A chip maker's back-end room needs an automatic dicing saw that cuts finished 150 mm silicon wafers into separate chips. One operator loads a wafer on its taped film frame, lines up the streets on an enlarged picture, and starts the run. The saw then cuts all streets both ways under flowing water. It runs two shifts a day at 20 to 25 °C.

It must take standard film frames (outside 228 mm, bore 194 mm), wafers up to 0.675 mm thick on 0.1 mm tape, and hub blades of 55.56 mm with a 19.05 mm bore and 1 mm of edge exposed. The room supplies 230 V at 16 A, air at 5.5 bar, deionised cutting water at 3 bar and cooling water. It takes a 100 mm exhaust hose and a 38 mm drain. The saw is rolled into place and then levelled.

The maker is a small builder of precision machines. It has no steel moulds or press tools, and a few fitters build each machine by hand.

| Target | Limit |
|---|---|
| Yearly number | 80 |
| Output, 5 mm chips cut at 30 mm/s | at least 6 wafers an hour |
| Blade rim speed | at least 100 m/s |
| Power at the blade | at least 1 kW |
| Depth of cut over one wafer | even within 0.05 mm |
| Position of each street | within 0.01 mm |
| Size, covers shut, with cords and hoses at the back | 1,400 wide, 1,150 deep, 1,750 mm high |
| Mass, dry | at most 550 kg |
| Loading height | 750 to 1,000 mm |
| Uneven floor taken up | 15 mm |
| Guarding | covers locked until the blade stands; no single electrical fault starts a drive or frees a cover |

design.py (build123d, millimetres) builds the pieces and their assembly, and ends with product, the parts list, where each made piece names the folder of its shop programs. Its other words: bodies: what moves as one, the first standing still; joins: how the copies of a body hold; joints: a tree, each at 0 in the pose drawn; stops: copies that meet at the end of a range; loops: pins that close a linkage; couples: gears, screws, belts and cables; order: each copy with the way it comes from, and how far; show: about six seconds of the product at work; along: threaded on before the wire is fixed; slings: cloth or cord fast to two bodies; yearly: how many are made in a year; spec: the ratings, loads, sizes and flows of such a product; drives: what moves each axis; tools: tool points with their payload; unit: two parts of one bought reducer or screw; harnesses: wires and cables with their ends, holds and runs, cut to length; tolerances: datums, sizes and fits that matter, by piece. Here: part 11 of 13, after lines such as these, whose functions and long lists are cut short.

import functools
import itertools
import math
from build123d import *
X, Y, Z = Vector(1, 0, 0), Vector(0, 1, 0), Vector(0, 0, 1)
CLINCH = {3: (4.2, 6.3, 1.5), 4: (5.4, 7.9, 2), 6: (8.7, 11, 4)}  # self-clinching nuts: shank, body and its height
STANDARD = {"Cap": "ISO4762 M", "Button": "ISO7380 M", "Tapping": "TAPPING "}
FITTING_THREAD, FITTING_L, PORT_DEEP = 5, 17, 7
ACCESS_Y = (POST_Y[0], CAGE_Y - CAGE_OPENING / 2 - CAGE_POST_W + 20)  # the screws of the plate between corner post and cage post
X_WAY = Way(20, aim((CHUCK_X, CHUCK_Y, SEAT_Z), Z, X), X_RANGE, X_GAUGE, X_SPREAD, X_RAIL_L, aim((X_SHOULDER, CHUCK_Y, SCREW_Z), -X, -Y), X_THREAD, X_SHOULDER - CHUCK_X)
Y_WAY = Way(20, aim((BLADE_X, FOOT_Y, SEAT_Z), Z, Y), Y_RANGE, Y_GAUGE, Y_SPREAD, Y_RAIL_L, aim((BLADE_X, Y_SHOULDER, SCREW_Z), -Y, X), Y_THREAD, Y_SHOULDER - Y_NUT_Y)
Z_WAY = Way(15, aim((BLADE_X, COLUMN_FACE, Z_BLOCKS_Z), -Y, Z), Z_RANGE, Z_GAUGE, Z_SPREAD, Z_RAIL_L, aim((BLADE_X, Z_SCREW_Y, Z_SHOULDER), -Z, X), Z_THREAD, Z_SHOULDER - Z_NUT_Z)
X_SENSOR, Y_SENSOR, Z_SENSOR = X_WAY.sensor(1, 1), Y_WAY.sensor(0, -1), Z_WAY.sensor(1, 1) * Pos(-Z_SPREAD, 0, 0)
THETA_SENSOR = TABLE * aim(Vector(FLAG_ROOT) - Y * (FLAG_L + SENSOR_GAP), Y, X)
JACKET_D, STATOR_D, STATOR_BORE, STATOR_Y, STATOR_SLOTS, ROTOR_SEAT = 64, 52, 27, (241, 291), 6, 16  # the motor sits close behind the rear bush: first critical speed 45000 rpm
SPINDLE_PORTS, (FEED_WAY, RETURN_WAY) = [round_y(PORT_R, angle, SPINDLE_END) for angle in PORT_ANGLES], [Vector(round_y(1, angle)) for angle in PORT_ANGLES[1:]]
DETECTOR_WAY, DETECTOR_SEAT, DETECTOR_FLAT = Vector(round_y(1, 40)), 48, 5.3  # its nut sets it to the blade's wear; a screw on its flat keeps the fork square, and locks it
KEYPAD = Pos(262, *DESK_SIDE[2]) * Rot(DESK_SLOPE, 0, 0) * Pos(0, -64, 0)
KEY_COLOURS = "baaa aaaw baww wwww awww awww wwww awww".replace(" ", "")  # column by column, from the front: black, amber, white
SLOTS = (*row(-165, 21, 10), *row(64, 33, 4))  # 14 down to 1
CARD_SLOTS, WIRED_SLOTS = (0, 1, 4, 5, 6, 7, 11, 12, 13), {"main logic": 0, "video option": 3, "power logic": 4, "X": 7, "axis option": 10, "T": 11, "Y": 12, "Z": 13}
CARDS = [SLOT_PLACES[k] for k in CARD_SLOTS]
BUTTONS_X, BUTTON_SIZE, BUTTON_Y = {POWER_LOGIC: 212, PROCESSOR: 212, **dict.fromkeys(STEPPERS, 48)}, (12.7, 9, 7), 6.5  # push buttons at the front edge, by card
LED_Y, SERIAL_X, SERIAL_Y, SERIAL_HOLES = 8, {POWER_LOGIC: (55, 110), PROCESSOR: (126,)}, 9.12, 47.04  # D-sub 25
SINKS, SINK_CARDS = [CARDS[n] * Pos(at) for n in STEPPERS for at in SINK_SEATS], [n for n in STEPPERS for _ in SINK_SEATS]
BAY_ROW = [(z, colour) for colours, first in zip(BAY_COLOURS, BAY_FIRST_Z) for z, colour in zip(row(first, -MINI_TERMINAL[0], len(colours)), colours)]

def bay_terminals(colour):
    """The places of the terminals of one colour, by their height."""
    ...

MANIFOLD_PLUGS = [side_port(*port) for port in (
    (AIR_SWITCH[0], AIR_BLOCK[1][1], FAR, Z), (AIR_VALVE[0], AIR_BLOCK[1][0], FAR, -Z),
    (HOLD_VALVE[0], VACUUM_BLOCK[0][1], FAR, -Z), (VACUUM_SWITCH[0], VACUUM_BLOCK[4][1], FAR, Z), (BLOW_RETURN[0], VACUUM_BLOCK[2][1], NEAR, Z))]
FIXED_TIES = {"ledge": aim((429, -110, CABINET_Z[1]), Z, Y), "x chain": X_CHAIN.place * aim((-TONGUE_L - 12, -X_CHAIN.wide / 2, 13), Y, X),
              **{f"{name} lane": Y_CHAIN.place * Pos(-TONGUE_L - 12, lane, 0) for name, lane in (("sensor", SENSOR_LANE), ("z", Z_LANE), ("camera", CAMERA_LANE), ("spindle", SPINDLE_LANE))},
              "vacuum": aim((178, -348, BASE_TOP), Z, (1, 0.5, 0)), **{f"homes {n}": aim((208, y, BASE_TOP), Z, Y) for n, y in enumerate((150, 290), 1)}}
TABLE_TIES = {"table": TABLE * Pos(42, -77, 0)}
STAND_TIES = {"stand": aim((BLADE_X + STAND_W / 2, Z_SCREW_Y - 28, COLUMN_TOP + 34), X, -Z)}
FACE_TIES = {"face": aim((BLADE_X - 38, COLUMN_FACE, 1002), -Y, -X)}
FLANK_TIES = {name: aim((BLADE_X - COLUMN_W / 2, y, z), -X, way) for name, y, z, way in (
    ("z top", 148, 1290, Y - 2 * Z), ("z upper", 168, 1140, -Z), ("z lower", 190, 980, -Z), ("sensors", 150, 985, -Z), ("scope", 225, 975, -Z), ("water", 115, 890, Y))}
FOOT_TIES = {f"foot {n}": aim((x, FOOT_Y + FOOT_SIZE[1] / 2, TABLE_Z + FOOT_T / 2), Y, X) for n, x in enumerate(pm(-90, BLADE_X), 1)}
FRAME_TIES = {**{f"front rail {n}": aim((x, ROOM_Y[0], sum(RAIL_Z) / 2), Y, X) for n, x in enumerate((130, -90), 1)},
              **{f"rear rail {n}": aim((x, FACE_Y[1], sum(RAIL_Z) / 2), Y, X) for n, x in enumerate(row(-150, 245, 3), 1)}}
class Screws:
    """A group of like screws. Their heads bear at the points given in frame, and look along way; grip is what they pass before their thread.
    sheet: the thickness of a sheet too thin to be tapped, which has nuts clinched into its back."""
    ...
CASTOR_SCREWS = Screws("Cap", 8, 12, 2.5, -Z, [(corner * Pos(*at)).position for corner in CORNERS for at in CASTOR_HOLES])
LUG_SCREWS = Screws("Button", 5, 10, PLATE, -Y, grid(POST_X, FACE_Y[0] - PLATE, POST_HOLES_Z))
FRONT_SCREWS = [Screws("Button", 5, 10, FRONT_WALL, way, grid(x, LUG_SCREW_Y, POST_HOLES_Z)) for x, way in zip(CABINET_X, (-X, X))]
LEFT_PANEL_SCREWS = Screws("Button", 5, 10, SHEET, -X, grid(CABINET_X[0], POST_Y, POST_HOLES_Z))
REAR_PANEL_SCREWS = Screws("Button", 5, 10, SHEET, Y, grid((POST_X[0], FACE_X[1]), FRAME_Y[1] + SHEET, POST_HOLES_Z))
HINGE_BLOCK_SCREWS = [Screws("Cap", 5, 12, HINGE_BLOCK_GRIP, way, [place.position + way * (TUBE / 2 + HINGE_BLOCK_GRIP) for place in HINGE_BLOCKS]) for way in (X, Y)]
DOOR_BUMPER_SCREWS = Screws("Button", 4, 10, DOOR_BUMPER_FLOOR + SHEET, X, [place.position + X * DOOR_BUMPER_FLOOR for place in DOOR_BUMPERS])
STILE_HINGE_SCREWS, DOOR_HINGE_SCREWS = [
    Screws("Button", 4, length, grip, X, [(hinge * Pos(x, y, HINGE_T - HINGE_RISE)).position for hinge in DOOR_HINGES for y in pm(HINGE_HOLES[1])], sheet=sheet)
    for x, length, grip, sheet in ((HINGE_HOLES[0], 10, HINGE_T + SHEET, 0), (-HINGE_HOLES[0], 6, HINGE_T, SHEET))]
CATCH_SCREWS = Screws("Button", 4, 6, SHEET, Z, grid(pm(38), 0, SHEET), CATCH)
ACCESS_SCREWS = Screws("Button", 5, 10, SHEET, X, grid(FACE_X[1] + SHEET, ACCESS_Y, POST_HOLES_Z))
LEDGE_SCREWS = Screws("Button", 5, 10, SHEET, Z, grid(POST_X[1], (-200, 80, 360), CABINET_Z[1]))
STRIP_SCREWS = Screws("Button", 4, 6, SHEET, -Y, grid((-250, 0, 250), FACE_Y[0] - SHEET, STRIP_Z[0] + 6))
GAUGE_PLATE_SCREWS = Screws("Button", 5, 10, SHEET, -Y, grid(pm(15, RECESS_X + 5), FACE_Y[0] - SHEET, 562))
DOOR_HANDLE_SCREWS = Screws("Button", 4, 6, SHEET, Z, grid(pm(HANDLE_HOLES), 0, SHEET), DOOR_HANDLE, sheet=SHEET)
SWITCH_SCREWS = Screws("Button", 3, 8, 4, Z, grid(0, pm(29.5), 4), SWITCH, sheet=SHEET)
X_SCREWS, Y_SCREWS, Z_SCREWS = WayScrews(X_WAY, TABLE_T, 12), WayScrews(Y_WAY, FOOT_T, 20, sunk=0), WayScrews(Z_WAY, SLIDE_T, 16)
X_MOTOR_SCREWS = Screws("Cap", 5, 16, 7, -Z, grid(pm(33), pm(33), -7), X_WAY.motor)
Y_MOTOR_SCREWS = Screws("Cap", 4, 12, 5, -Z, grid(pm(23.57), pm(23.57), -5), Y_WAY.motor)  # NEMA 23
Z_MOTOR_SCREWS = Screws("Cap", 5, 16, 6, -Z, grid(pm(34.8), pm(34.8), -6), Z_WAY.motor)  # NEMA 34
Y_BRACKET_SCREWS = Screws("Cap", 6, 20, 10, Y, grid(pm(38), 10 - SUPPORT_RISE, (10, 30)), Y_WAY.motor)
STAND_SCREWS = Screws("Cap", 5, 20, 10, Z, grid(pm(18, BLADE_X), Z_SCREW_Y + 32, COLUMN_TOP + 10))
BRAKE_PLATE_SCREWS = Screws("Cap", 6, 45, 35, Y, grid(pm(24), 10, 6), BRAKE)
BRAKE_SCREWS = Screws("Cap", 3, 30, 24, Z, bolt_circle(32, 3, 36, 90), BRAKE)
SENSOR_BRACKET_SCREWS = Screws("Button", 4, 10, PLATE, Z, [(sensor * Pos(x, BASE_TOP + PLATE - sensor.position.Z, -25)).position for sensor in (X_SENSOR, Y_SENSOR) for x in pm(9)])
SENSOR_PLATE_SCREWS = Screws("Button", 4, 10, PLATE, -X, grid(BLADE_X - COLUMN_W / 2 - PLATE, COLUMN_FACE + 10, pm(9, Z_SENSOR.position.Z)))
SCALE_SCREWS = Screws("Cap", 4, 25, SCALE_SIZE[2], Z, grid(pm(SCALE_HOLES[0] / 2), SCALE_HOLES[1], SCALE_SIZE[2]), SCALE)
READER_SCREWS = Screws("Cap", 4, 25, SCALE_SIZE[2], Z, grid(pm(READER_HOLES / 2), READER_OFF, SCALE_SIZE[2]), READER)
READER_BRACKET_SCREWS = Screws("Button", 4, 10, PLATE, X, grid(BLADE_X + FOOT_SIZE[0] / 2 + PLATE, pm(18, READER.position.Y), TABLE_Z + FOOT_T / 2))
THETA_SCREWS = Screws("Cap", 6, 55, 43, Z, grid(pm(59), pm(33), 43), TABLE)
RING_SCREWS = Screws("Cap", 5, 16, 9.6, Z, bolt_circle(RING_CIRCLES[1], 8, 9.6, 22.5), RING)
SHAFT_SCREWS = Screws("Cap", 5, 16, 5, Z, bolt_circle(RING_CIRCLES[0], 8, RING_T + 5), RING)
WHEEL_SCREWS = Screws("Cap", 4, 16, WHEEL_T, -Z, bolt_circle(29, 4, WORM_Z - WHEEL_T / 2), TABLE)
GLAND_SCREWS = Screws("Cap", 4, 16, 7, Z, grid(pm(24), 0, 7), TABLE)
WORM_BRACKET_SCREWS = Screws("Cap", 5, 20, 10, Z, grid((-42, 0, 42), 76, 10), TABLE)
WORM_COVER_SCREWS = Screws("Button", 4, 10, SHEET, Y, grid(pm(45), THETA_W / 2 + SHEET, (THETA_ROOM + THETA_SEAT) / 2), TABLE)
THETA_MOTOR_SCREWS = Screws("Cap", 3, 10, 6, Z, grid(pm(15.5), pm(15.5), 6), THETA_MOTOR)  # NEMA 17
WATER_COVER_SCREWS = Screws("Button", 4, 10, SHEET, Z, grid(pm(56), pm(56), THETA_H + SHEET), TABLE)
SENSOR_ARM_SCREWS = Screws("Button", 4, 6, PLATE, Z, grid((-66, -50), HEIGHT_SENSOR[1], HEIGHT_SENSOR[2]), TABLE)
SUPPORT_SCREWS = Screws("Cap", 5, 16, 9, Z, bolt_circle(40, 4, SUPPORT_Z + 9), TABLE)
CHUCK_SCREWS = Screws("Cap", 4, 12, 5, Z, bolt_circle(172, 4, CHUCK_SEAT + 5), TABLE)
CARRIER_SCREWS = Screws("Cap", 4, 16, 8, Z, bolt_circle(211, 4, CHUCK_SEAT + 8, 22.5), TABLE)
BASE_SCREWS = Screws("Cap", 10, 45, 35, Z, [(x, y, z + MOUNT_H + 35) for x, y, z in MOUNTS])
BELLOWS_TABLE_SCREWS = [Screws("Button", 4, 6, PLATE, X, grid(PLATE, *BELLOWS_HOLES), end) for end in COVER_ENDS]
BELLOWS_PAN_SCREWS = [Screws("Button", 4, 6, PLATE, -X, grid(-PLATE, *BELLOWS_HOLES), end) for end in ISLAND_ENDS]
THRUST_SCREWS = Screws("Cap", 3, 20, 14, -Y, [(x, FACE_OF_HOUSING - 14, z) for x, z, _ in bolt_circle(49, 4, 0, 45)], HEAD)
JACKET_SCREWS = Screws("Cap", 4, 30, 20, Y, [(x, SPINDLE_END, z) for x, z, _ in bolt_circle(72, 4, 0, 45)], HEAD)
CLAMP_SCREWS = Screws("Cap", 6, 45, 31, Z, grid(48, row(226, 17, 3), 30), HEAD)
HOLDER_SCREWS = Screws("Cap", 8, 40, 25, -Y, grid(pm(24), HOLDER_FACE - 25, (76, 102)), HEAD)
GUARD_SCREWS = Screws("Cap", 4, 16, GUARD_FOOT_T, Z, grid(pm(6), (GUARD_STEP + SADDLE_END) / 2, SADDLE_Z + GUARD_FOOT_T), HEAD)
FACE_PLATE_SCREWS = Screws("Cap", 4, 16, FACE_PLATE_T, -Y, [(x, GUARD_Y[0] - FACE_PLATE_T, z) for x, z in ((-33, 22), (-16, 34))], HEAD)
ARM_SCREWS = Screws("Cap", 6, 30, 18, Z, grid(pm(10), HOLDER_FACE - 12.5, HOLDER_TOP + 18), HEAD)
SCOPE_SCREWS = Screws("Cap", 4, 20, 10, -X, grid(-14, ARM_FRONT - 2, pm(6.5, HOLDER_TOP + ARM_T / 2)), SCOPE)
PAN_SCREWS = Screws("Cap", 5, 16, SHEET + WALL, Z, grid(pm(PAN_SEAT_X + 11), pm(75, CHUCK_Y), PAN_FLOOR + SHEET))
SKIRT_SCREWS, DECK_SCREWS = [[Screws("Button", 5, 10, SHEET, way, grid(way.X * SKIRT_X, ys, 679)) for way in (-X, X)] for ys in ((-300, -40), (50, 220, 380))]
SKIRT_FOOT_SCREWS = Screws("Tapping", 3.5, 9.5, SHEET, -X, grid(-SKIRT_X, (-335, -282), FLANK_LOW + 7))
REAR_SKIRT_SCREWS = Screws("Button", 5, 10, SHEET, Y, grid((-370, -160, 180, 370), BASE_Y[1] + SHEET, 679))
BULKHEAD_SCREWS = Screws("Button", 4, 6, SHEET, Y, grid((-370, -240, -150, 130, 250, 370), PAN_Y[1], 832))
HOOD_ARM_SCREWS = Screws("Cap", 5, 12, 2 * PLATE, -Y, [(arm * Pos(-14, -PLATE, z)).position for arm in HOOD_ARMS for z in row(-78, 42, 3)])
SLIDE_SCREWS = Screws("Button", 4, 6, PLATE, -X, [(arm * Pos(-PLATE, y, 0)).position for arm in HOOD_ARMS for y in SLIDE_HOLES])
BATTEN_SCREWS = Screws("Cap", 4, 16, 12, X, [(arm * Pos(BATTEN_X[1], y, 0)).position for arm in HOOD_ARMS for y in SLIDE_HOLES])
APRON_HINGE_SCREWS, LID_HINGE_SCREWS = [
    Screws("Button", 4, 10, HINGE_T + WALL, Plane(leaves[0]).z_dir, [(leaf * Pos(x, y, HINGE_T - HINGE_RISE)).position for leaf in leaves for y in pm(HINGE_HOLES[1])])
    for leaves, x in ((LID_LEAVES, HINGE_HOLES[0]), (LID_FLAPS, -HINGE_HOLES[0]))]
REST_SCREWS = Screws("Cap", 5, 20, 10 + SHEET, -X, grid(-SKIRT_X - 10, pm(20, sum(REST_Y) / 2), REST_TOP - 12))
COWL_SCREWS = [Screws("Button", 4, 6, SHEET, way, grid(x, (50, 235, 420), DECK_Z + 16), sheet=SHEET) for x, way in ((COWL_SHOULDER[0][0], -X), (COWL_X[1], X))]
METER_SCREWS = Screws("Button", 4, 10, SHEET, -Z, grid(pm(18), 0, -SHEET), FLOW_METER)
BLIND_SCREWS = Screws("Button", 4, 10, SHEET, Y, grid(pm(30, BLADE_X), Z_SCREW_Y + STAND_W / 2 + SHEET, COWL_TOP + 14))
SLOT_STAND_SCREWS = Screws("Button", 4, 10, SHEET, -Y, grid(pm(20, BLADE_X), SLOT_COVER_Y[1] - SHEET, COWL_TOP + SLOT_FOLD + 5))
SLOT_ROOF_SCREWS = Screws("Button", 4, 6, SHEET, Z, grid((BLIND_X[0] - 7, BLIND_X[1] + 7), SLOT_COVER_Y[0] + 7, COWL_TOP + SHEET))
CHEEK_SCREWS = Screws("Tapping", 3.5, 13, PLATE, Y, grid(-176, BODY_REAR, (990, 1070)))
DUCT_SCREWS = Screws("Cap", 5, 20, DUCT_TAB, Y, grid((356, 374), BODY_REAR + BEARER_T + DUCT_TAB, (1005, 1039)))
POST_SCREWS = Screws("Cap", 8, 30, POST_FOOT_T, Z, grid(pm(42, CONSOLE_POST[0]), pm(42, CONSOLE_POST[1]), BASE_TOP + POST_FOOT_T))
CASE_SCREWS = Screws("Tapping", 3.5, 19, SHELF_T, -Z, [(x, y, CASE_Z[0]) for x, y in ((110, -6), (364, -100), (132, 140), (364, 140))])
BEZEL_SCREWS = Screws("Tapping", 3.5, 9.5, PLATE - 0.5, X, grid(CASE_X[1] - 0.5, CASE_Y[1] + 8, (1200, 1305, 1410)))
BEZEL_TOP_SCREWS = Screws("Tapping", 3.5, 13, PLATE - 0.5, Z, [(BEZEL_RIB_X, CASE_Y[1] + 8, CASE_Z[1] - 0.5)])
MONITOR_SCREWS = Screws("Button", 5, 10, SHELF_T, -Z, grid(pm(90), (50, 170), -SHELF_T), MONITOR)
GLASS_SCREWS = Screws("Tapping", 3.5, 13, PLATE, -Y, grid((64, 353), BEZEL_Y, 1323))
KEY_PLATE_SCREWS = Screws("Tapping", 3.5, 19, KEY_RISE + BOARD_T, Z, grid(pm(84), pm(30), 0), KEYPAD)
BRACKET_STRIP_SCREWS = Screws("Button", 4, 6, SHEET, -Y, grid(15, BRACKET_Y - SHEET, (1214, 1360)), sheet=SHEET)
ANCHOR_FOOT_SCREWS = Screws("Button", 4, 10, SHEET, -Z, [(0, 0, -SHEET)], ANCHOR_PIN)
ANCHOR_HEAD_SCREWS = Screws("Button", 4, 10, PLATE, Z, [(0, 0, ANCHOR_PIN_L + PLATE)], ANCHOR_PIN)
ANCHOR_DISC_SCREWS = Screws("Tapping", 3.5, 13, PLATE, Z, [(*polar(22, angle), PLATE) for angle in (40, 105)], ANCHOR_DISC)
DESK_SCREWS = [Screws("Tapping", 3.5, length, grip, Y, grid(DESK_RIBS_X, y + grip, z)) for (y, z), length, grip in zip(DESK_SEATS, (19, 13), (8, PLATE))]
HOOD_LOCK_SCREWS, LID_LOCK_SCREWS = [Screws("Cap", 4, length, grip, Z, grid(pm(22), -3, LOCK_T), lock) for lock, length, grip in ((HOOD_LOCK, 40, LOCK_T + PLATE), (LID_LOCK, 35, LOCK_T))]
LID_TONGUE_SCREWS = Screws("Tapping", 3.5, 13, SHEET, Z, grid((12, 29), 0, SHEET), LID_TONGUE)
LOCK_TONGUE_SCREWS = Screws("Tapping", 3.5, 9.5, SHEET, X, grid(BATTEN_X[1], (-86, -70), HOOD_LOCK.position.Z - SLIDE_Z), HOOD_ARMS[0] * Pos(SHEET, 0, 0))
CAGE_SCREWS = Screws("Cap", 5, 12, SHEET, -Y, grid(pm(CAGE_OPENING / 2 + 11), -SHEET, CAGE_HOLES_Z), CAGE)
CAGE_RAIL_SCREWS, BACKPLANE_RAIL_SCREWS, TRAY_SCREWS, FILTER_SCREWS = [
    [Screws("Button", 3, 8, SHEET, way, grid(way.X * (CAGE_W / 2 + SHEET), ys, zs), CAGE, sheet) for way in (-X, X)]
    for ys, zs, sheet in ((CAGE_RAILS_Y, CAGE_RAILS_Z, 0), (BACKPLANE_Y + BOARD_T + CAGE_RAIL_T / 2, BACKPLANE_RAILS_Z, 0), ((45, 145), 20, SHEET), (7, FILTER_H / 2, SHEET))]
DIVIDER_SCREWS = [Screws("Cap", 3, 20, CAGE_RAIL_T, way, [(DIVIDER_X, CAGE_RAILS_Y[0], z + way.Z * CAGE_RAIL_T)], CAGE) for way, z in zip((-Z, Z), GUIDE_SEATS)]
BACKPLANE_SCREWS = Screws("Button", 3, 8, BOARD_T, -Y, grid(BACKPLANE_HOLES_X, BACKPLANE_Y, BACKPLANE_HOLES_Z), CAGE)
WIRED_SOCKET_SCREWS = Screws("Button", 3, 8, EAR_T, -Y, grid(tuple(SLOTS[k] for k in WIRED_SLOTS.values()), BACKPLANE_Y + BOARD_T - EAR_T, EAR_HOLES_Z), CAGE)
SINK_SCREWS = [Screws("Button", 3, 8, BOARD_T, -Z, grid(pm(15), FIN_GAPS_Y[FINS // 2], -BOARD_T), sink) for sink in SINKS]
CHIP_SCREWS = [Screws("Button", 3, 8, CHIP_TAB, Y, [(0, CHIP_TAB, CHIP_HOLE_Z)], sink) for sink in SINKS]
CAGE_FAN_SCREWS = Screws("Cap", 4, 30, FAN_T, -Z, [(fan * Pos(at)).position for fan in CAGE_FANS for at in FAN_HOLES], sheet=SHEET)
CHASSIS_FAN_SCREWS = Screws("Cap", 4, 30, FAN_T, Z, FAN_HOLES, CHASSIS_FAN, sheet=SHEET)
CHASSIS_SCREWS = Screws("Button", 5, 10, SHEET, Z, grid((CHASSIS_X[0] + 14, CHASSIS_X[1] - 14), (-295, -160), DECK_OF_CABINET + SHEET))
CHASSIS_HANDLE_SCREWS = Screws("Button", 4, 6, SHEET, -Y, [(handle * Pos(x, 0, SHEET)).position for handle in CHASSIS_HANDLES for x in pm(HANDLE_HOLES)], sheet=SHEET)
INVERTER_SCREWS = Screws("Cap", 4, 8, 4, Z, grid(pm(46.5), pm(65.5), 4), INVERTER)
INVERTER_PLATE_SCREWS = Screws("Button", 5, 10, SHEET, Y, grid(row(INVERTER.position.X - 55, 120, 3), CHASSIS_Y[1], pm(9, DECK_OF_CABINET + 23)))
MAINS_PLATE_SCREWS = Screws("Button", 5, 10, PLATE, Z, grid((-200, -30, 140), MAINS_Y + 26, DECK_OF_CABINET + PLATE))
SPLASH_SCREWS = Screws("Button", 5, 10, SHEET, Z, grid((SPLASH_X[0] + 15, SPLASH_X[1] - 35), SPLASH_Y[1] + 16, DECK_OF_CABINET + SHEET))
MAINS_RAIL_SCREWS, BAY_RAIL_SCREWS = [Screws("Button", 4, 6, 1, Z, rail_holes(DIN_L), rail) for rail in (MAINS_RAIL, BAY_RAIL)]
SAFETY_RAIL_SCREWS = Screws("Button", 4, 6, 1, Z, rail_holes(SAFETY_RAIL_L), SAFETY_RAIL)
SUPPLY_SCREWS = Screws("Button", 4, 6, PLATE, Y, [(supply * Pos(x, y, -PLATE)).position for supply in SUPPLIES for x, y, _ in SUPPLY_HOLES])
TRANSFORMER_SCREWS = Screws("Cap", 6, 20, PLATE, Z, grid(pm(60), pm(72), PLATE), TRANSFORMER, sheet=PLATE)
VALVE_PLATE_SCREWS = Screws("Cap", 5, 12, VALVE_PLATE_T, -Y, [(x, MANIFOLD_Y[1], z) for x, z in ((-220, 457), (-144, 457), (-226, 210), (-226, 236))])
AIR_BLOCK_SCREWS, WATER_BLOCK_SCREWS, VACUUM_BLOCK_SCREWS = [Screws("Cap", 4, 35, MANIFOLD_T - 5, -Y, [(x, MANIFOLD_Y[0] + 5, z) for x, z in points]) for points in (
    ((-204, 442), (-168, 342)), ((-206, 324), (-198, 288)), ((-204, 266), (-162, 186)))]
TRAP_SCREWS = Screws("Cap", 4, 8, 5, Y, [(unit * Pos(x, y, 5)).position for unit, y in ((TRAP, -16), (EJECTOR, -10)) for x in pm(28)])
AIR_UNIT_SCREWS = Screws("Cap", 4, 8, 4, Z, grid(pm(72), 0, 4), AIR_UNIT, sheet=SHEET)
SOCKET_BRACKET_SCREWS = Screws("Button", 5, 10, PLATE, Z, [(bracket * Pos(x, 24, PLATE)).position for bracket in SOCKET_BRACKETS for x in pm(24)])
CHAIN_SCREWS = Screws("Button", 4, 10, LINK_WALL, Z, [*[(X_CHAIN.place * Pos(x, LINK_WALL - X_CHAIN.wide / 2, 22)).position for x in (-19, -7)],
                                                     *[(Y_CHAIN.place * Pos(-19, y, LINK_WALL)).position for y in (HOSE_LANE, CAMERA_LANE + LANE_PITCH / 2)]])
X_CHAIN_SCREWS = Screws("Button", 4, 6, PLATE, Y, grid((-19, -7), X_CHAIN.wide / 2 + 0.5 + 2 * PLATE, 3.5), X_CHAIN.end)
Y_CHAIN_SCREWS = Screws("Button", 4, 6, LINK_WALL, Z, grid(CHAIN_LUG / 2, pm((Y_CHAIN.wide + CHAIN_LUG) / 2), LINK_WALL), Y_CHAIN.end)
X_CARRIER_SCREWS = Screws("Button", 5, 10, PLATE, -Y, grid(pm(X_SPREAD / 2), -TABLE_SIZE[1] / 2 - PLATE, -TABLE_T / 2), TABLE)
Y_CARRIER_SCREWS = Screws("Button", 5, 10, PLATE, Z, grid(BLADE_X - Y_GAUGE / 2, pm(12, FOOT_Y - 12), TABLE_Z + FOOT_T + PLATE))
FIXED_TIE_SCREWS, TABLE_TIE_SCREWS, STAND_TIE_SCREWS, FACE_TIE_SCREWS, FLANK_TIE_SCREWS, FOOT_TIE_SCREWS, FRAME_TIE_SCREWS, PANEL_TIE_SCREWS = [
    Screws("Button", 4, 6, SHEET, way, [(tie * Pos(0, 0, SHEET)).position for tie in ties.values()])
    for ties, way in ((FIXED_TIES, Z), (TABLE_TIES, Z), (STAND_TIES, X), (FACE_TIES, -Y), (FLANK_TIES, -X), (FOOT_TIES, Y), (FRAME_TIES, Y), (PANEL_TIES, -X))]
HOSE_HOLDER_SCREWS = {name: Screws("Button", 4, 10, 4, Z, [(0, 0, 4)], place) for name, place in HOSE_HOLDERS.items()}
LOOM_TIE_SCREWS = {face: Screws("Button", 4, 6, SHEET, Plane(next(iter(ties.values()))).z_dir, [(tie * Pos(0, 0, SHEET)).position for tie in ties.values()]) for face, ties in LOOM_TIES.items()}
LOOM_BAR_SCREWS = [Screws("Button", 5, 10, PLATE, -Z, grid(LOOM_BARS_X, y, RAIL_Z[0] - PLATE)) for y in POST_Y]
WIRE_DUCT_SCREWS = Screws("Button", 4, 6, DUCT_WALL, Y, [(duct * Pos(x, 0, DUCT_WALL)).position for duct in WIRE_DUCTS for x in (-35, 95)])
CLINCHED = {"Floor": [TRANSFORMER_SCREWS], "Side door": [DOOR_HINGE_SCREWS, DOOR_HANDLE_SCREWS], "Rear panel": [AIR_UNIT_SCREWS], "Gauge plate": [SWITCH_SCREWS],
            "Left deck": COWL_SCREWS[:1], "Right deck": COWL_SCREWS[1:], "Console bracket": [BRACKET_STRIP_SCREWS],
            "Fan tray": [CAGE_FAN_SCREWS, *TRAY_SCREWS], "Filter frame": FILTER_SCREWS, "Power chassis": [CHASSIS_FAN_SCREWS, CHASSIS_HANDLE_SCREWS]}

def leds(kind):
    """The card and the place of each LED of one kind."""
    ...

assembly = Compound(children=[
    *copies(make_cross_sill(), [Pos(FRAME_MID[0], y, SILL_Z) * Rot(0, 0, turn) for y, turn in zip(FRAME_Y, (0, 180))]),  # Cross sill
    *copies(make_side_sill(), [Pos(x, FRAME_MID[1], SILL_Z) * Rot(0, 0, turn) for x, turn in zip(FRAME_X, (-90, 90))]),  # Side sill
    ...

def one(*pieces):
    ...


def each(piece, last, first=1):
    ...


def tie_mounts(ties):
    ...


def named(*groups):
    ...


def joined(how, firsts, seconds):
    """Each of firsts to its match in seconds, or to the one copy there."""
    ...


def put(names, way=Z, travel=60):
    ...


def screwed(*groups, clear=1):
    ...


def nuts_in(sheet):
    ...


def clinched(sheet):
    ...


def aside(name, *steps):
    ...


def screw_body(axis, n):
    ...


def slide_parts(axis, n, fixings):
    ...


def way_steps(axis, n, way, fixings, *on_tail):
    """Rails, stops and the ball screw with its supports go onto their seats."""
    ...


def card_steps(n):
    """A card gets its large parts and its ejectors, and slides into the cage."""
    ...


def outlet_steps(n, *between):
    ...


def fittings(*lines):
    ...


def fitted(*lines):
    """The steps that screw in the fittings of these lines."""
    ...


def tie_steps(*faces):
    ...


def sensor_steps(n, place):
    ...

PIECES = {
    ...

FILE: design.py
    **{f"{kind} screw {d}x{length}": {"bought": f"{STANDARD[kind]}{d}x{length}", "finish": "blackened steel" if kind == "Tapping" else "stainless steel"} for kind, d, length in Screws.stock},
    **{f"Clinch nut M{d}": {"bought": f"CLINCH M{d}"} for d in CLINCH},
}
CARD_NAMES = [*one("Main logic card", "Video card", "Power logic card", "Processor card", "Memory card", "Servo card"), *each("Stepper card", 3)]
# each ejector: its number, its card, and the guide on which its nose bears
CARD_EJECTORS = [(2 * n + upper + 1, card, f"Card guide-{slot + 1 + upper * len(SLOTS)}") for n, (card, slot) in enumerate(zip(CARD_NAMES, CARD_SLOTS)) for upper in (0, 1)]
# what is soldered to the cards as a piece of its own: the card, the copy, and the other parts of its unit
CARD_PARTS = [*[(n, f"{name} LED-{k}") for name in ("Red", "Green", "Small") for k, (n, _) in enumerate(leds(name[0].lower()), 1)],
              *zip([n for n, xs in SERIAL_X.items() for _ in xs], each("Serial socket", 3), each("Serial shell", 3)),
              *zip(BUTTONS_X, each("Card button", 5), each("Plunger", 5))]
KEY_NAMES = [name for colour in ("White", "Amber", "Black") for name in each(f"{colour} key", KEY_COLOURS.count(colour[0].lower()))]
BAY_TERMINALS = {z: f"{colour} mini terminal-{n}" for colour in ("Blue", "Grey", "Orange") for n, z in enumerate(bay_terminals(colour), 1)}
STATOR_INSULATION = [*each("End insulator", 2), *each("Slot liner", STATOR_SLOTS)]

MAINS_DEVICES = {"breaker": "Breaker-1", "contactor": "Contactor-1", "control": "Control breaker-1", "live": "Grey terminals-1", "neutral": "Blue terminals-1", "earth": "Earth terminals-1"}

BODIES = {
    "frame": one("Base"),
    "x table": [*slide_parts("X", 1, X_SCREWS), *each("Cover flange", 2), *each("Worm bearing outer", 2), *each("Bearing ring", 2), *fittings("gland"),
                *each("Dowel", 2), "Home sensor-4", "Sensor nut-4", "Cover grommet-1", *tie_mounts(TABLE_TIES), *TABLE_TIE_SCREWS.names,
                *one("X table", "Theta housing", "Theta outer ring", "Worm bracket", "Worm cover", "Theta motor", "Vacuum gland", "Gland seal", "Water cover", "Labyrinth ring", "Sensor arm", "Height sensor", "X carrier",
                     "Left bellows", "Right bellows"),
                *named(THETA_SCREWS, RING_SCREWS, GLAND_SCREWS, WORM_BRACKET_SCREWS, WORM_COVER_SCREWS, THETA_MOTOR_SCREWS, WATER_COVER_SCREWS, SENSOR_ARM_SCREWS, X_CARRIER_SCREWS, X_CHAIN_SCREWS, *BELLOWS_TABLE_SCREWS)],
    "chuck": [*one("Theta inner ring", "Theta shaft", "Worm wheel", "Sprung wheel", "Chuck support", "Chuck body", "Porous plate", "Frame carrier", "Tape", "Film frame", "Wafer"),
              *each("Frame magnet", 4), *each("Locating pin", 2), *each("Spigot seal", 2), *each("Wheel spring", 2), "Theta flag-1", *named(SHAFT_SCREWS, WHEEL_SCREWS, SUPPORT_SCREWS, CHUCK_SCREWS, CARRIER_SCREWS)],
    "worm": [*one("Worm", "Theta coupling", "Theta motor shaft"), *each("Worm bearing inner", 2)],
    "column": [*slide_parts("Y", 2, Y_SCREWS), *one("Column", "Z motor stand", "Z motor", "Brake plate", "Brake", "Slot blind", "Slot bellows"), *each("Z rail", 2), *each("End stop", 6, 5), *each("Stop buffer", 6, 5),
               "Fixed support-3", "Free support-3", *one("Y carrier", "Sensor plate", "Scale reader", "Reader bracket"), "Home sensor-3", "Sensor nut-3", "Hose holder-4",
               *tie_mounts(STAND_TIES | FACE_TIES | FLANK_TIES | FOOT_TIES),
               *named(Z_SCREWS.rails, Z_SCREWS.stops, Z_SCREWS.fixed, Z_SCREWS.free, STAND_SCREWS, Z_MOTOR_SCREWS, BRAKE_PLATE_SCREWS, BRAKE_SCREWS, BLIND_SCREWS, SLOT_STAND_SCREWS,
                      Y_CARRIER_SCREWS, Y_CHAIN_SCREWS, STAND_TIE_SCREWS, FACE_TIE_SCREWS, FLANK_TIE_SCREWS, FOOT_TIE_SCREWS, SENSOR_PLATE_SCREWS, READER_SCREWS, READER_BRACKET_SCREWS, HOSE_HOLDER_SCREWS["carrier"])],
    "head": [*slide_parts("Z", 3, Z_SCREWS), *one("Thrust bush", "Air bush"), *each("Jacket seal", 2), *each("Brush", 2), *each("Spindle fitting", 3), *each("Gallery plug", 8), *each("Gallery seal", 2),
             *each("Dowel", 4, 3), *each("Locating pin", 4, 3), *each("Set screw", 5, 2), *STATOR_INSULATION, *fittings("holder", "splitter left", "splitter right", "front nozzle", "purge", "shroud"),
             *one("Z slide", "Spindle holder", "Spindle housing", "Thrust plate", "Water jacket", "Spindle gland", "Stator core", "Stator winding", "Fixed guard", "Guard pivot", "Guard shim", "Guard washer",
                  "Stop pin", "Front nozzle", "Water pipe", "Water splitter", "Scope arm", "Scope body", "Lens tube", "Objective", "Beam splitter", "Half mirror", "Lamp port",
                  "Camera", "Video plug", "Camera plug", "Gallery ring", "Plate seal", "Lens shroud", "Face plate"),
             *named(HOLDER_SCREWS, CLAMP_SCREWS, THRUST_SCREWS, JACKET_SCREWS, GUARD_SCREWS, FACE_PLATE_SCREWS, ARM_SCREWS, SCOPE_SCREWS)],
    "spindle": one("Spindle shaft", "Spindle rotor", "Blade flange", "Flange nut", "Blade", "Blade nut"),
    "guard": [*one("Guard flap", "Breakage detector", "Detector nut", "Set screw", "Side nozzle", "Rear nozzle"), *each("Nozzle plug", 2), *each("Set screw", 7, 6), "Gallery plug-9", *fittings("flap")],
    "wiper": one("Wiper plate", "Wiper lip"),
    "shutter": one("Shutter"),
    "x screw": screw_body("X", 1),
    "y screw": screw_body("Y", 2),
    "z screw": [*screw_body("Z", 3), *one("Z knob", "Brake hub")],
    "lid": [*one("Lid", "Lid tongue"), *each("Lid hinge flap", 2), *each("Nut plate", 4, 3), *named(LID_HINGE_SCREWS, LID_TONGUE_SCREWS)],
    "hood": [*one("Hood", "Window", "Side pane", "Lock tongue"), *each("Slide runner", 2), *each("Hood batten", 2), *named(BATTEN_SCREWS, LOCK_TONGUE_SCREWS)],
    "door": [*one("Side door", "Handle"), *each("Door hinge flap", 2), *named(DOOR_HINGE_SCREWS, DOOR_HANDLE_SCREWS), *nuts_in("Side door")],
    "stop button": one("Stop head"),
    **{f"ejector {n}": [f"Card ejector-{n}", f"Ejector pin-{n}"] for n, _, _ in CARD_EJECTORS},
}

JOINS = [
    # the cabinet frame, MIG
    *joined("weld", each("Side sill", 2) * 2, ["Cross sill-1", "Cross sill-1", "Cross sill-2", "Cross sill-2"]),
    *joined("weld", each("Corner plate", 4), ["Side sill-1", "Side sill-1", "Side sill-2", "Side sill-2"]),
    *joined("weld", each("Corner post", 4), ["Cross sill-1", "Cross sill-1", "Cross sill-2", "Cross sill-2"]),
    *joined("weld", each("Corner post", 4), one("Front rail", "Front rail", "Rear rail", "Rear rail")),
    *joined("weld", one("Front cage post", "Rear cage post") * 2, ["Side sill-2", "Side sill-2", "Right rail-1", "Right rail-1"]),
    *joined("weld", one("Left rail", "Right rail") * 2, one("Front rail", "Front rail", "Rear rail", "Rear rail")),
    *joined("weld", [*each("Cross sill", 2), *each("Side sill", 2), "Bay wall-1"], one("Floor")),
    *joined("weld", [*each("Mount pad", 4), "Riser-1"], one("Front rail", "Rear rail", "Front rail", "Rear rail", "Right rail")),
    # pan, water cover, shield, cowl and console post, TIG
    *joined("weld", [*each("Pan end", 2), *each("Island rim", 2), *each("Island end", 2), "Drain spigot-1"], one("Pan")),
    *joined("weld", [*each("Cover flange", 2), "Labyrinth ring-1"], one("Water cover")),
    *joined("weld", [*one("Bulkhead", "Shield roof", "Visor", "Shutter strip"), *each("Wiper guide", 3)], one("Shield")),
    *joined("weld", one("Drip tray", "Deck spout"), one("Bulkhead", "Rear skirt")),
    *joined("weld", one("Cowl front", "Cowl back", "Cowl roof") * 2, one("Cowl left") * 3 + one("Cowl right") * 3),
    *joined("weld", one("Cowl front", "Bracket top"), one("Console bracket")),
    *joined("weld", one("Post foot", "Hood bearer", "Console shelf"), one("Console post")),
    *[join for sheet in CLINCHED for join in joined("press", nuts_in(sheet), one(sheet))],
    *joined("weld", each("Panel stud", 4), ["Gauge plate-1", "Corner post-1", "Rear panel-1", "Corner post-3"]),
    # drives. The fixed bearings are a light fit, and their lock nuts hold them
    *[join for n, axis in enumerate("XYZ", 1) for join in (
        *joined("press", [f"Fixed bearing-{n}", f"Free bearing-{n}"], one(f"{axis} screw")), *joined("clamp", [f"Coupling-{n}"] * 2, one(f"{axis} screw", f"{axis} motor shaft")))],
    *joined("clamp", one("Z knob", "Brake hub", "Theta coupling", "Theta coupling"), one("Z motor shaft", "Z screw", "Worm", "Theta motor shaft")),
    *joined("press", each("Worm bearing inner", 2), one("Worm")), *joined("glue", each("Stop buffer", 6), each("End stop", 6)),
    *joined("press", [*each("Dowel", 4), "Theta flag-1"], one("X table", "X table", "Z slide", "Z slide", "Theta shaft")), *joined("press", each("Locating pin", 2), one("Frame carrier")),
    # chuck and work. The plate is bonded before the chuck's top is ground and lapped; the routes of body and plate both list these steps
    *joined("glue", each("Frame magnet", 4), one("Frame carrier")), ["Porous plate-1", "Chuck body-1", "glue"],
    *joined("glue", one("Wafer", "Film frame"), one("Tape")), *joined("magnet", each("Frame magnet", 4), one("Film frame")),
    *joined("glue", one("Thrust bush", "Air bush"), one("Spindle housing")), ["Spindle holder-1", "Spindle housing-1", "clamp"], ["Stop pin-1", "Fixed guard-1", "press"],
    *joined("press", each("Locating pin", 4, 3), one("Spindle housing")), ["Gallery ring-1", "Thrust plate-1", "glue"],
    *joined("glue", one("Spindle rotor", "Stator core"), one("Spindle shaft", "Water jacket")),
    *joined("glue", STATOR_INSULATION, one("Stator core")), *joined("glue", STATOR_INSULATION, one("Stator winding")),
    *joined("crimp", one("Side nozzle", "Rear nozzle"), each("Nozzle plug", 2)),
    *joined("glue", one("Spindle holder", "Water splitter"), one("Water pipe")), ["Half mirror-1", "Beam splitter-1", "glue"], ["Wiper lip-1", "Wiper plate-1", "glue"],
    *joined("press", each("Gallery plug", 9), one("Thrust plate", "Spindle housing", "Water jacket", *4 * ["Spindle housing"], "Water jacket", "Guard flap")),
    # covers and console
    *joined("glue", [*one("Window", "Side pane"), *each("Hood batten", 2)], one("Hood")), *joined("glue", each("Nut plate", 4), one("Apron", "Apron", "Lid", "Lid")),
    *joined("glue", one("Lid seal", "Drip strip", "Edge trim", "Hose adapter", "Hose stay", "Filter mesh"), one("Apron", "Apron", "Bulkhead", "Mist box", "Monitor case", "Filter frame")),
    *joined("clamp", one("Hose clip", "Hose collar", "Exhaust hose", "Drain hose"), one("Exhaust hose", "Exhaust hose", "Hose adapter", "Drain spigot")),
    *joined("clamp", each("Glide strip", 2), each("Island rim", 2)),
    *joined("rests", one("Lamp box", "Air gun"), one("Left deck", "Front cover")),
    # electrics
    *joined("solder", KEY_NAMES, one("Key board")), *joined("solder", each("Edge socket", len(SLOTS)), one("Backplane")),
    *joined("press", each("Card guide", 2 * len(SLOTS)) * 2, [rail for rail in each("Cage rail", 4) for _ in SLOTS]),
    *joined("press", each("Ejector pin", 2 * len(CARDS)), each("Card ejector", 2 * len(CARDS))),
    *joined("press", [f"Edge socket-{k + 1}" for k in CARD_SLOTS], CARD_NAMES),  # the contacts' springs hold a card, and it pulls out
    *joined("solder", each("Bridge chip", len(SINKS)), [CARD_NAMES[n] for n in SINK_CARDS]), *[[name, CARD_NAMES[n], "solder"] for n, name, *_ in CARD_PARTS],
    *joined("press", each("Plunger cap", 3), each("Plunger", 3)),
    *joined("snap", [*BAY_TERMINALS.values(), *each("End clamp", 4)], one("Mini rail")), *joined("snap", MAINS_DEVICES.values(), one("DIN rail")), *joined("snap", each("Duct lid", 2), each("Wire duct", 2)),
    *joined("snap", one("Safety relay", "Standstill monitor"), one("Short DIN rail")),
]

ORDER = [
    # cabinet
    aside("cabinet", put(each("Cross sill", 2)), put(each("Side sill", 2)), put(each("Corner plate", 4), -Z), put(each("Corner post", 4)), put(one("Front cage post", "Rear cage post")),
          aside("floor", put("Floor"), *clinched("Floor")), put("@floor", Z, 400), put("Panel stud-2", -Y), put("Panel stud-4", -X),
          put("Bay wall", Z, 400), put(one("Front rail", "Rear rail")), put(one("Left rail", "Right rail"), Z, 80), put(each("Mount pad", 4)), put("Riser"),
          put(each("Castor", 4), -Z), *screwed(CASTOR_SCREWS), put(each("Foot nut", 4), -Z), put(each("Levelling foot", 4), -Z)),
    {"put": ["@cabinet"]},
    put(each("Rubber mount", 4)), put(one("Water trap", "Vacuum ejector"), Y), *screwed(TRAP_SCREWS), *fitted("trap in", "trap out", "ejector air", "ejector vacuum"),
    put(each("Bay grommet", 3), -Y, 20), put(tie_mounts(FRAME_TIES), Y, 20), put(each("Hose holder", 2), -Z), *screwed(FRAME_TIE_SCREWS, HOSE_HOLDER_SCREWS["rail front"], HOSE_HOLDER_SCREWS["rail rear"], clear=8),
    *tie_steps("floor", "left rail", "bay side"), put("Wall grommet-1", X, 20), put(each("Earth stud", 2)),
    put("Transformer", Z, 500), *screwed(TRANSFORMER_SCREWS),
    aside("mains", put("Mains plate"), put(one("Logic supply", "Valve supply", "Motor supply"), -Y), *screwed(SUPPLY_SCREWS), put("DIN rail", Y), *screwed(MAINS_RAIL_SCREWS),
          put(list(MAINS_DEVICES.values()), Y), put(each("Wire duct", 2), Y), *screwed(WIRE_DUCT_SCREWS), put("Wall grommet-2", Y, 20), *tie_steps("mains plate")),
    put("@mains", Z, 500), *screwed(MAINS_PLATE_SCREWS),
    put(each("Loom bar", 3), -Y, 820), *screwed(*LOOM_BAR_SCREWS),
    aside("power", put("Power chassis"), *clinched("Power chassis"), put("Inverter plate"), *screwed(INVERTER_PLATE_SCREWS), put("Inverter", Z, 250), *screwed(INVERTER_SCREWS),
          put("Short DIN rail", Z, 150), *screwed(SAFETY_RAIL_SCREWS), put("Safety relay", -Y, 20), put("Standstill monitor", -Y, 20),
          put("Fan-4", Z, 300), *screwed(CHASSIS_FAN_SCREWS), put(each("Handle", 3, 2), -Y), *screwed(CHASSIS_HANDLE_SCREWS)),
    put("@power", -Y, 300),  # its screws come in through the opening for the access plate
    *[{"put": [name], "path": [Z * 20, Y * (sum(ACCESS_Y) / 2 - place.position.Y), X * 600]} for name, place in zip(CHASSIS_SCREWS.names, CHASSIS_SCREWS.places)],
    put("Mini rail", -Y, 160), *screwed(BAY_RAIL_SCREWS), *[put([BAY_TERMINALS[z] for z, _ in BAY_ROW[first::2]], -Y, 160) for first in (0, 1)], put(each("End clamp", 4), -Y, 160),
    *[aside(name.lower(), put(name), *[put(f"Manifold plug-{n}", Plane(MANIFOLD_PLUGS[n - 1]).z_dir, 8) for n in plugs]) for name, plugs in (("Air manifold", (1, 2)), ("Vacuum manifold", (3, 4, 5)))],
    aside("valves", put("Valve plate"), put("@air manifold", -Y), put("Water manifold", -Y), put("@vacuum manifold", -Y), *screwed(AIR_BLOCK_SCREWS, WATER_BLOCK_SCREWS, VACUUM_BLOCK_SCREWS),
          *fitted("air in", "gun air", "water in", "chuck line", "air out", "water out", "vacuum in", "gauge line", "ejector return", "gun return", "blow return"),
          *[put([f"Valve stem-{n}", f"Valve coil-{n}"], -Y) for n in range(1, 5)],
          put([*each("Needle valve", 3), *each("Pressure switch", 2), "Vacuum switch-1"], -Y)),
    put("@valves", -Y, 160), *screwed(VALVE_PLATE_SCREWS), put([*each("Hose union", 2), "Hose tee-1"], -Y),
    aside("gauges", put("Gauge plate"), put("Panel stud-1", Y), *clinched("Gauge plate"), put("Vacuum gauge", -Y), put("Gauge fitting", Y), put(one("Mains switch", "On button", "Off button"), -Y), *screwed(SWITCH_SCREWS)),
    put(each("Cover lug", 4), -Y), *screwed(LUG_SCREWS), put("@gauges", -Y), *screwed(GAUGE_PLATE_SCREWS),
    # card cage
    aside("backplane", put("Backplane"), put(each("Edge socket", len(SLOTS)), X), put(each("Backplane rail", 2), -X), *screwed(BACKPLANE_SCREWS),
          put(each("Wired socket", len(WIRED_SLOTS)), X), put("Backplane rail-3", -X), *screwed(WIRED_SOCKET_SCREWS)),
    aside("fan tray", put("Fan tray"), *clinched("Fan tray"), put(each("Fan", 3), -Z), *screwed(CAGE_FAN_SCREWS)),
    aside("filter", put("Filter frame"), *clinched("Filter frame"), put("Filter mesh", -X)),
    aside("cage", put("Cage left side"), put(each("Cage rail", 4), Y), put("Cage divider", X), *screwed(*DIVIDER_SCREWS),
          put("@backplane", Y), put("@fan tray", Y), put("@filter", Y), put("Cage right side", Y),
          *screwed(*CAGE_RAIL_SCREWS, *BACKPLANE_RAIL_SCREWS, *TRAY_SCREWS, *FILTER_SCREWS),
          put(each("Card guide", len(SLOTS)), Z, 10), put(each("Card guide", 2 * len(SLOTS), len(SLOTS) + 1), -Z, 10)),
    put("@cage", X, 260), *screwed(CAGE_SCREWS),
    *[aside(f"bridge {n}", put(f"Heat sink-{n}"), put(f"Bridge chip-{n}", -X), *screwed(group)) for n, group in enumerate(CHIP_SCREWS, 1)],
    *[step for n in range(len(CARDS)) for step in card_steps(n)], put(each("Plunger cap", 3), X),
    put("Door catch", X), *screwed(CATCH_SCREWS), aside("ledge", put("Ledge"), *outlet_steps(2)),
    put("@ledge"), *screwed(LEDGE_SCREWS),
    # base, X and theta
    put("Base", Z, 200), *screwed(BASE_SCREWS), put("Earth stud-3"), put("Gap strip", -Y), *screwed(STRIP_SCREWS),
    *way_steps("X", 1, X_WAY, X_SCREWS), put(one("X motor", "X motor shaft", "X encoder", "X motor plug"), X), *[put(name, X, 20) for name in X_MOTOR_SCREWS.names],
    aside("x table", put("X table"), put(each("Dowel", 2))), put("@x table"), *screwed(X_SCREWS.blocks, X_SCREWS.bracket), put(tie_mounts(TABLE_TIES)), *screwed(TABLE_TIE_SCREWS),
    aside("gland", put("Vacuum gland"), put("Gland seal"), *fitted("gland")), put("@gland"), *screwed(GLAND_SCREWS),
    aside("wheel", put("Worm wheel"), put(each("Wheel spring", 2)), put("Sprung wheel")),
    aside("rotary table", put("Theta housing"), put(one("Theta outer ring", "Theta inner ring")), *screwed(RING_SCREWS), put("Theta shaft", Z, 80), *screwed(SHAFT_SCREWS),
          put("Theta flag", -Y), *sensor_steps(4, THETA_SENSOR), put("@wheel", -Z), *screwed(WHEEL_SCREWS)),
    put("@rotary table"), *screwed(THETA_SCREWS),
    aside("worm drive", put("Worm bracket"), put("Worm", -X, 140), put(one("Worm bearing outer", "Worm bearing inner"), -X), put(["Worm bearing outer-2", "Worm bearing inner-2"], X),
          put("Bearing ring-1", -X), put("Bearing ring-2", X), put("Theta coupling", X), put(one("Theta motor", "Theta motor shaft"), X), *screwed(THETA_MOTOR_SCREWS)),
    put("@worm drive", Y), *screwed(WORM_BRACKET_SCREWS), put("Worm cover"), *screwed(WORM_COVER_SCREWS),
    *way_steps("Y", 2, Y_WAY, Y_SCREWS), put("Y motor bracket", Y), *screwed(Y_BRACKET_SCREWS), put(one("Y motor", "Y motor shaft"), Y, 90), *screwed(Y_MOTOR_SCREWS),
    # cable ways
    put([*each("Socket bracket", 4), *each("Sensor bracket", 2), *tie_mounts(FIXED_TIES), "Hose holder-3", "Y chain-1"], Z, 12),
    *screwed(SOCKET_BRACKET_SCREWS, SENSOR_BRACKET_SCREWS, FIXED_TIE_SCREWS, HOSE_HOLDER_SCREWS["base"], clear=6), *sensor_steps(1, X_SENSOR), *sensor_steps(2, Y_SENSOR),
    put([f"Small socket-{n}" for n in (1, 3, 4, 5)], -X, 20), put([f"Gland nut-{n}" for n in (4, 6, 7, 8)], X, 9),
    put(["Small socket-2", "Large socket-2", *each("Signal socket", 2)], -Y, 20), put([f"Gland nut-{n}" for n in (3, 5, 9, 10)], Y, 9),
    put("X carrier", -Y), *screwed(X_CARRIER_SCREWS), put("X chain", -Y, 100), *screwed(CHAIN_SCREWS, X_CHAIN_SCREWS, clear=6),
    # wet room
    put("Skirt", Z, 220), *screwed(*SKIRT_SCREWS), {"put": one("Skirt foot"), "path": [X * 1, Z * -30, X * -80]}, *screwed(SKIRT_FOOT_SCREWS), *tie_steps("skirt"),
    aside("pan", put("Pan"), put(each("Island rim", 2)), put(each("Island end", 2)), put("Drain spigot", -Z), put("Pan end-1", -X), put("Pan end-2", X)),
    aside("apron", put("Apron"), {"put": each("Nut plate", 2), "path": [X * 3, Z * -20, X * 60, Z * 100]}, {"put": one("Drip strip"), "path": [Z * -2, Y * 450]}, put("@pan", Y, 500)),

    put("@apron", Z, 120), *screwed(PAN_SCREWS), put(each("Glide strip", 2)), put("Drain hose", Y, 500),
    aside("water cover", put("Water cover"), put("Cover flange-1", -X), put("Cover flange-2", X), put("Labyrinth ring")), put("@water cover"), *screwed(WATER_COVER_SCREWS),
    put(one("Left bellows", "Right bellows")), *screwed(*BELLOWS_TABLE_SCREWS, *BELLOWS_PAN_SCREWS),
    put("Sensor arm"), *screwed(SENSOR_ARM_SCREWS), put("Height sensor"), put("Cover grommet"),
    put("Spigot seal-1"), put("Chuck support"), *screwed(SUPPORT_SCREWS), put("Spigot seal-2"), aside("chuck", put("Chuck body"), put("Porous plate")), put("@chuck"), *screwed(CHUCK_SCREWS),
    aside("carrier", put("Frame carrier"), put(each("Locating pin", 2))), put("@carrier"), *screwed(CARRIER_SCREWS), put(each("Frame magnet", 4)),
    *[aside(f"hood arm {n}", put(f"Hood arm-{n}"), put([f"Slide rail-{n}", f"Slide runner-{n}"], X), put(SLIDE_SCREWS.names[3 * n - 3:3 * n], -X),
            put(f"Hood batten-{n}", X), put(BATTEN_SCREWS.names[3 * n - 3:3 * n], X)) for n in (1, 2)],
    aside("shield", put("Shield"), put(each("Wiper guide", 2), Y), put(["Wiper guide-3", "Shutter strip-1"], -Y)), aside("wiper", put("Wiper plate"), put("Wiper lip", Y)),
    aside("bulkhead", put("Bulkhead"), put("@shield", -Y), put("Visor", -Y), put("Shield roof"), {"put": one("Drip tray"), "path": [Z * 10, Y * 30]}, put("Cheek", -Y), *screwed(CHEEK_SCREWS), put("Edge trim"),
          put("Guard lock-1", -Y), *screwed(LID_LOCK_SCREWS), put("@wiper", -Z, 200), put("Shutter", Z, 200)),
    put("@bulkhead", Z, 100), *screwed(BULKHEAD_SCREWS),
    # spindle and column
    aside("rotor", put("Spindle shaft"), put("Spindle rotor", Y, 120)),
    aside("stator", put("Stator core"), put("End insulator-1", -Y), put("End insulator-2", Y), put(each("Slot liner", STATOR_SLOTS), Y), {"put": one("Stator winding"), "in_place": "wound"}),
    aside("thrust plate", put("Thrust plate"), put("Gallery plug-1"), put("Gallery ring", -Y), put("Plate seal", Y)),
    aside("jacket", put("Water jacket"), put("Gallery plug-3"), put("Gallery plug-8", RETURN_WAY), put("@stator", -Y, 100), put(each("Jacket seal", 2), -Y, 100)),
    aside("spindle", put("Spindle housing"), put("Gallery plug-2"), put(each("Gallery plug", 6, 4), -Z), put("Gallery plug-7", RETURN_WAY), put(each("Gallery seal", 2), Y), put(each("Locating pin", 4, 3), -Y),
          put("Thrust bush", -Y, 70), put("Air bush", Y, 200), put("@rotor", -Y, 340), put("@thrust plate", -Y), *screwed(THRUST_SCREWS),
          put("@jacket", Y, 130), *screwed(JACKET_SCREWS), put("Brush-1", X), put("Brush-2", -X), put([*each("Spindle fitting", 3), "Spindle gland-1"], Y)),
    aside("brake", put("Brake plate"), put(one("Brake", "Brake hub"), -Z), *screwed(BRAKE_SCREWS)),
    aside("z slide", put("Z slide"), put(each("Dowel", 4, 3), -Y)),
    aside("column", put("Column"), *way_steps("Z", 3, Z_WAY, Z_SCREWS, put("@brake", -Z)), *screwed(BRAKE_PLATE_SCREWS),
          put(tie_mounts(FACE_TIES), -Y), *screwed(FACE_TIE_SCREWS), put("Z motor stand"), *screwed(STAND_SCREWS), put(one("Z motor", "Z motor shaft")), *screwed(Z_MOTOR_SCREWS), put("Z knob"),
          put("@z slide", -Y), *screwed(Z_SCREWS.blocks, Z_SCREWS.bracket), put("Spindle holder", -Y), *screwed(HOLDER_SCREWS), *fitted("holder"),
          put("@spindle", -Y, 170), *screwed(CLAMP_SCREWS), put("Scope arm", -Y), *screwed(ARM_SCREWS),
          put(tie_mounts(STAND_TIES), X), put([*tie_mounts(FLANK_TIES), "Sensor plate-1"], -X), put(tie_mounts(FOOT_TIES), Y),
          *screwed(STAND_TIE_SCREWS, FLANK_TIE_SCREWS, FOOT_TIE_SCREWS, SENSOR_PLATE_SCREWS), *sensor_steps(3, Z_SENSOR)),
    put("@column", Y, 400), *screwed(Y_SCREWS.blocks, Y_SCREWS.bracket, clear=10), put("Y carrier", Y), *screwed(Y_CARRIER_SCREWS, Y_CHAIN_SCREWS),
    put("Hose holder-4", Z, 20), *screwed(HOSE_HOLDER_SCREWS["carrier"]), put("Reader bracket"), *screwed(READER_BRACKET_SCREWS),
    # guard, blade and microscope
    aside("water pipe", put("Water pipe"), put("Water splitter", -Y), *fitted("splitter left")), put("@water pipe", -Y, 200),
    *[aside(name.lower(), put(name), put(f"Nozzle plug-{n}", -X)) for n, name in enumerate(("Side nozzle", "Rear nozzle"), 1)],
    aside("detector", put("Breakage detector"), put("Detector nut", -DETECTOR_WAY)),
    aside("guard flap", put("Guard flap"), put("Gallery plug-9", -Y), put("@side nozzle", -Z), put("@rear nozzle", -Z), put(each("Set screw", 7, 6), X, 8),
          *fitted("flap"), put("@detector", DETECTOR_WAY), put("Set screw-1", -Y, 10)),
    aside("guard", put("Fixed guard"), put("Stop pin", -Y), put("Front nozzle", -Z), put("Set screw-5", -X, 8), *fitted("front nozzle")),
    *fitted("purge"), put("@guard"), *screwed(GUARD_SCREWS), put(fittings("splitter right"), X, FITTING_THREAD + 1), put("Blade flange", -Y), put("Flange nut", -Y), put("Blade", -Y), put("Blade nut", -Y),
    put("Guard shim", -Y), put("@guard flap", X), put("Guard washer", -Y), put("Guard pivot", -Y), put("Face plate", -Y), *screwed(FACE_PLATE_SCREWS),
    aside("microscope", put("Scope body"), put("Objective", -Z), put(one("Beam splitter", "Half mirror"), -Y), put("Lamp port", Y),
          put("Lens shroud", -Z), put("Set screw-2", -X, 10), *fitted("shroud"), put("Lens tube"), put(each("Set screw", 4, 3), -X, 12), put(one("Camera", "Video plug", "Camera plug"))),
    put("@microscope", -X), *screwed(SCOPE_SCREWS),
    aside("work", put("Tape"), put(one("Film frame", "Wafer"))), {"put": ["@work"], "path": [Z * 3, X * -150]},
    # rear covers and console
    aside("post", put("Post foot"), put("Console post"), put("Hood bearer", -Y), put("Console shelf"), put("Bearer grommet", Z, 20), *tie_steps("shelf")),
    put("@post", Z, 300), *screwed(POST_SCREWS), put(one("Scale housing", "Scale reader")), *screwed(SCALE_SCREWS, READER_SCREWS),
    put("Guard lock-2", -Y), *screwed(HOOD_LOCK_SCREWS), put("@hood arm 1", -Y), put("Lock tongue", -Y), *screwed(LOCK_TONGUE_SCREWS), put("@hood arm 2", -Y), *screwed(HOOD_ARM_SCREWS),
    aside("left deck", put("Left deck"), *clinched("Left deck"), *outlet_steps(3, "Water regulator"), put(each("Deck grommet", 3)),
          put("Flow meter", -X), *screwed(METER_SCREWS), *fitted("meter in", "meter out")),
    put("@left deck", -X),
    aside("right deck", put("Right deck"), *clinched("Right deck"), put("Large socket-1", X), put("Gland nut-2", -X)), put("@right deck", Y, 460), *screwed(*DECK_SCREWS),
    aside("rear skirt", put("Rear skirt"), put("Deck spout", Y)), put("@rear skirt", Y), *screwed(REAR_SKIRT_SCREWS),
    aside("cowl", put("Cowl front"), put(one("Cowl left", "Cowl right"), Y), put("Cowl back", Y), put("Cowl roof"),
          aside("bracket", put("Console bracket"), *clinched("Console bracket")), put("@bracket", -Y), put("Bracket top"), put("Anchor pin"), *screwed(ANCHOR_FOOT_SCREWS),
          put("Bracket strip", -Y), *screwed(BRACKET_STRIP_SCREWS)),
    put("@cowl", Z, 700), *screwed(*COWL_SCREWS), put("Slot blind", Y), *screwed(BLIND_SCREWS), put("Slot bellows"), *screwed(SLOT_STAND_SCREWS, SLOT_ROOF_SCREWS),
    put("Monitor"), *screwed(MONITOR_SCREWS), put("Monitor case", Z, 300), *screwed(CASE_SCREWS),
    aside("keys", put("Key board"), put(KEY_NAMES, Plane(KEYPAD).z_dir)),
    aside("desk", put("Key desk"), put(one("Button body", "Button cap"), Plane(KEYPAD).z_dir),
          {"put": one("Button nut"), "path": [Plane(KEYPAD).z_dir * -19, Plane(KEYPAD).y_dir * 40, Y * 50]},
          put("@keys", Plane(KEYPAD).z_dir), put(each("Key spacer", 4), Plane(KEYPAD).z_dir), put("Key plate", Plane(KEYPAD).z_dir), *screwed(KEY_PLATE_SCREWS)),
    aside("bezel", put("Bezel"), put(one("Stop body", "Stop head"), -Y), put("Panel nut-2", Y), put("Screen glass", -Y), *screwed(GLASS_SCREWS), put("@desk", -Y), *screwed(*DESK_SCREWS)),
    put("@bezel", -Y, 80), *screwed(BEZEL_SCREWS, BEZEL_TOP_SCREWS), put("Anchor disc"), *screwed(ANCHOR_DISC_SCREWS, ANCHOR_HEAD_SCREWS),
    put(one("Lamp box", "Lamp front", "Lamp knob", "Lamp handle")),
    # lid, hood and exhaust
    put("Lid rest", -X), *screwed(REST_SCREWS), put("Lid bumper"), put("Lid seal"),
    aside("lid", put("Lid"), put(each("Nut plate", 4, 3), X), *[put([f"Lid hinge leaf-{n}", f"Lid hinge flap-{n}"], -X) for n in (1, 2)], *screwed(LID_HINGE_SCREWS),
          put("Lid tongue", LID_TONGUE_SCREWS.way), *screwed(LID_TONGUE_SCREWS)),
    {"put": ["@lid"], "path": [LID_TONGUE_SCREWS.way * -25, X * -350]}, *screwed(APRON_HINGE_SCREWS),
    aside("hood", put("Hood"), put("Window", -Y), {"put": one("Side pane"), "path": [X * 20, Z * -320]}), put("@hood", -Y, 500),
    put("Mist box", X), *screwed(DUCT_SCREWS), put("Hose adapter"),
    aside("hose", put("Exhaust hose"), put("Hose clip", -Z), put("Hose collar"), put("Hose stay", -X)), put("@hose"),
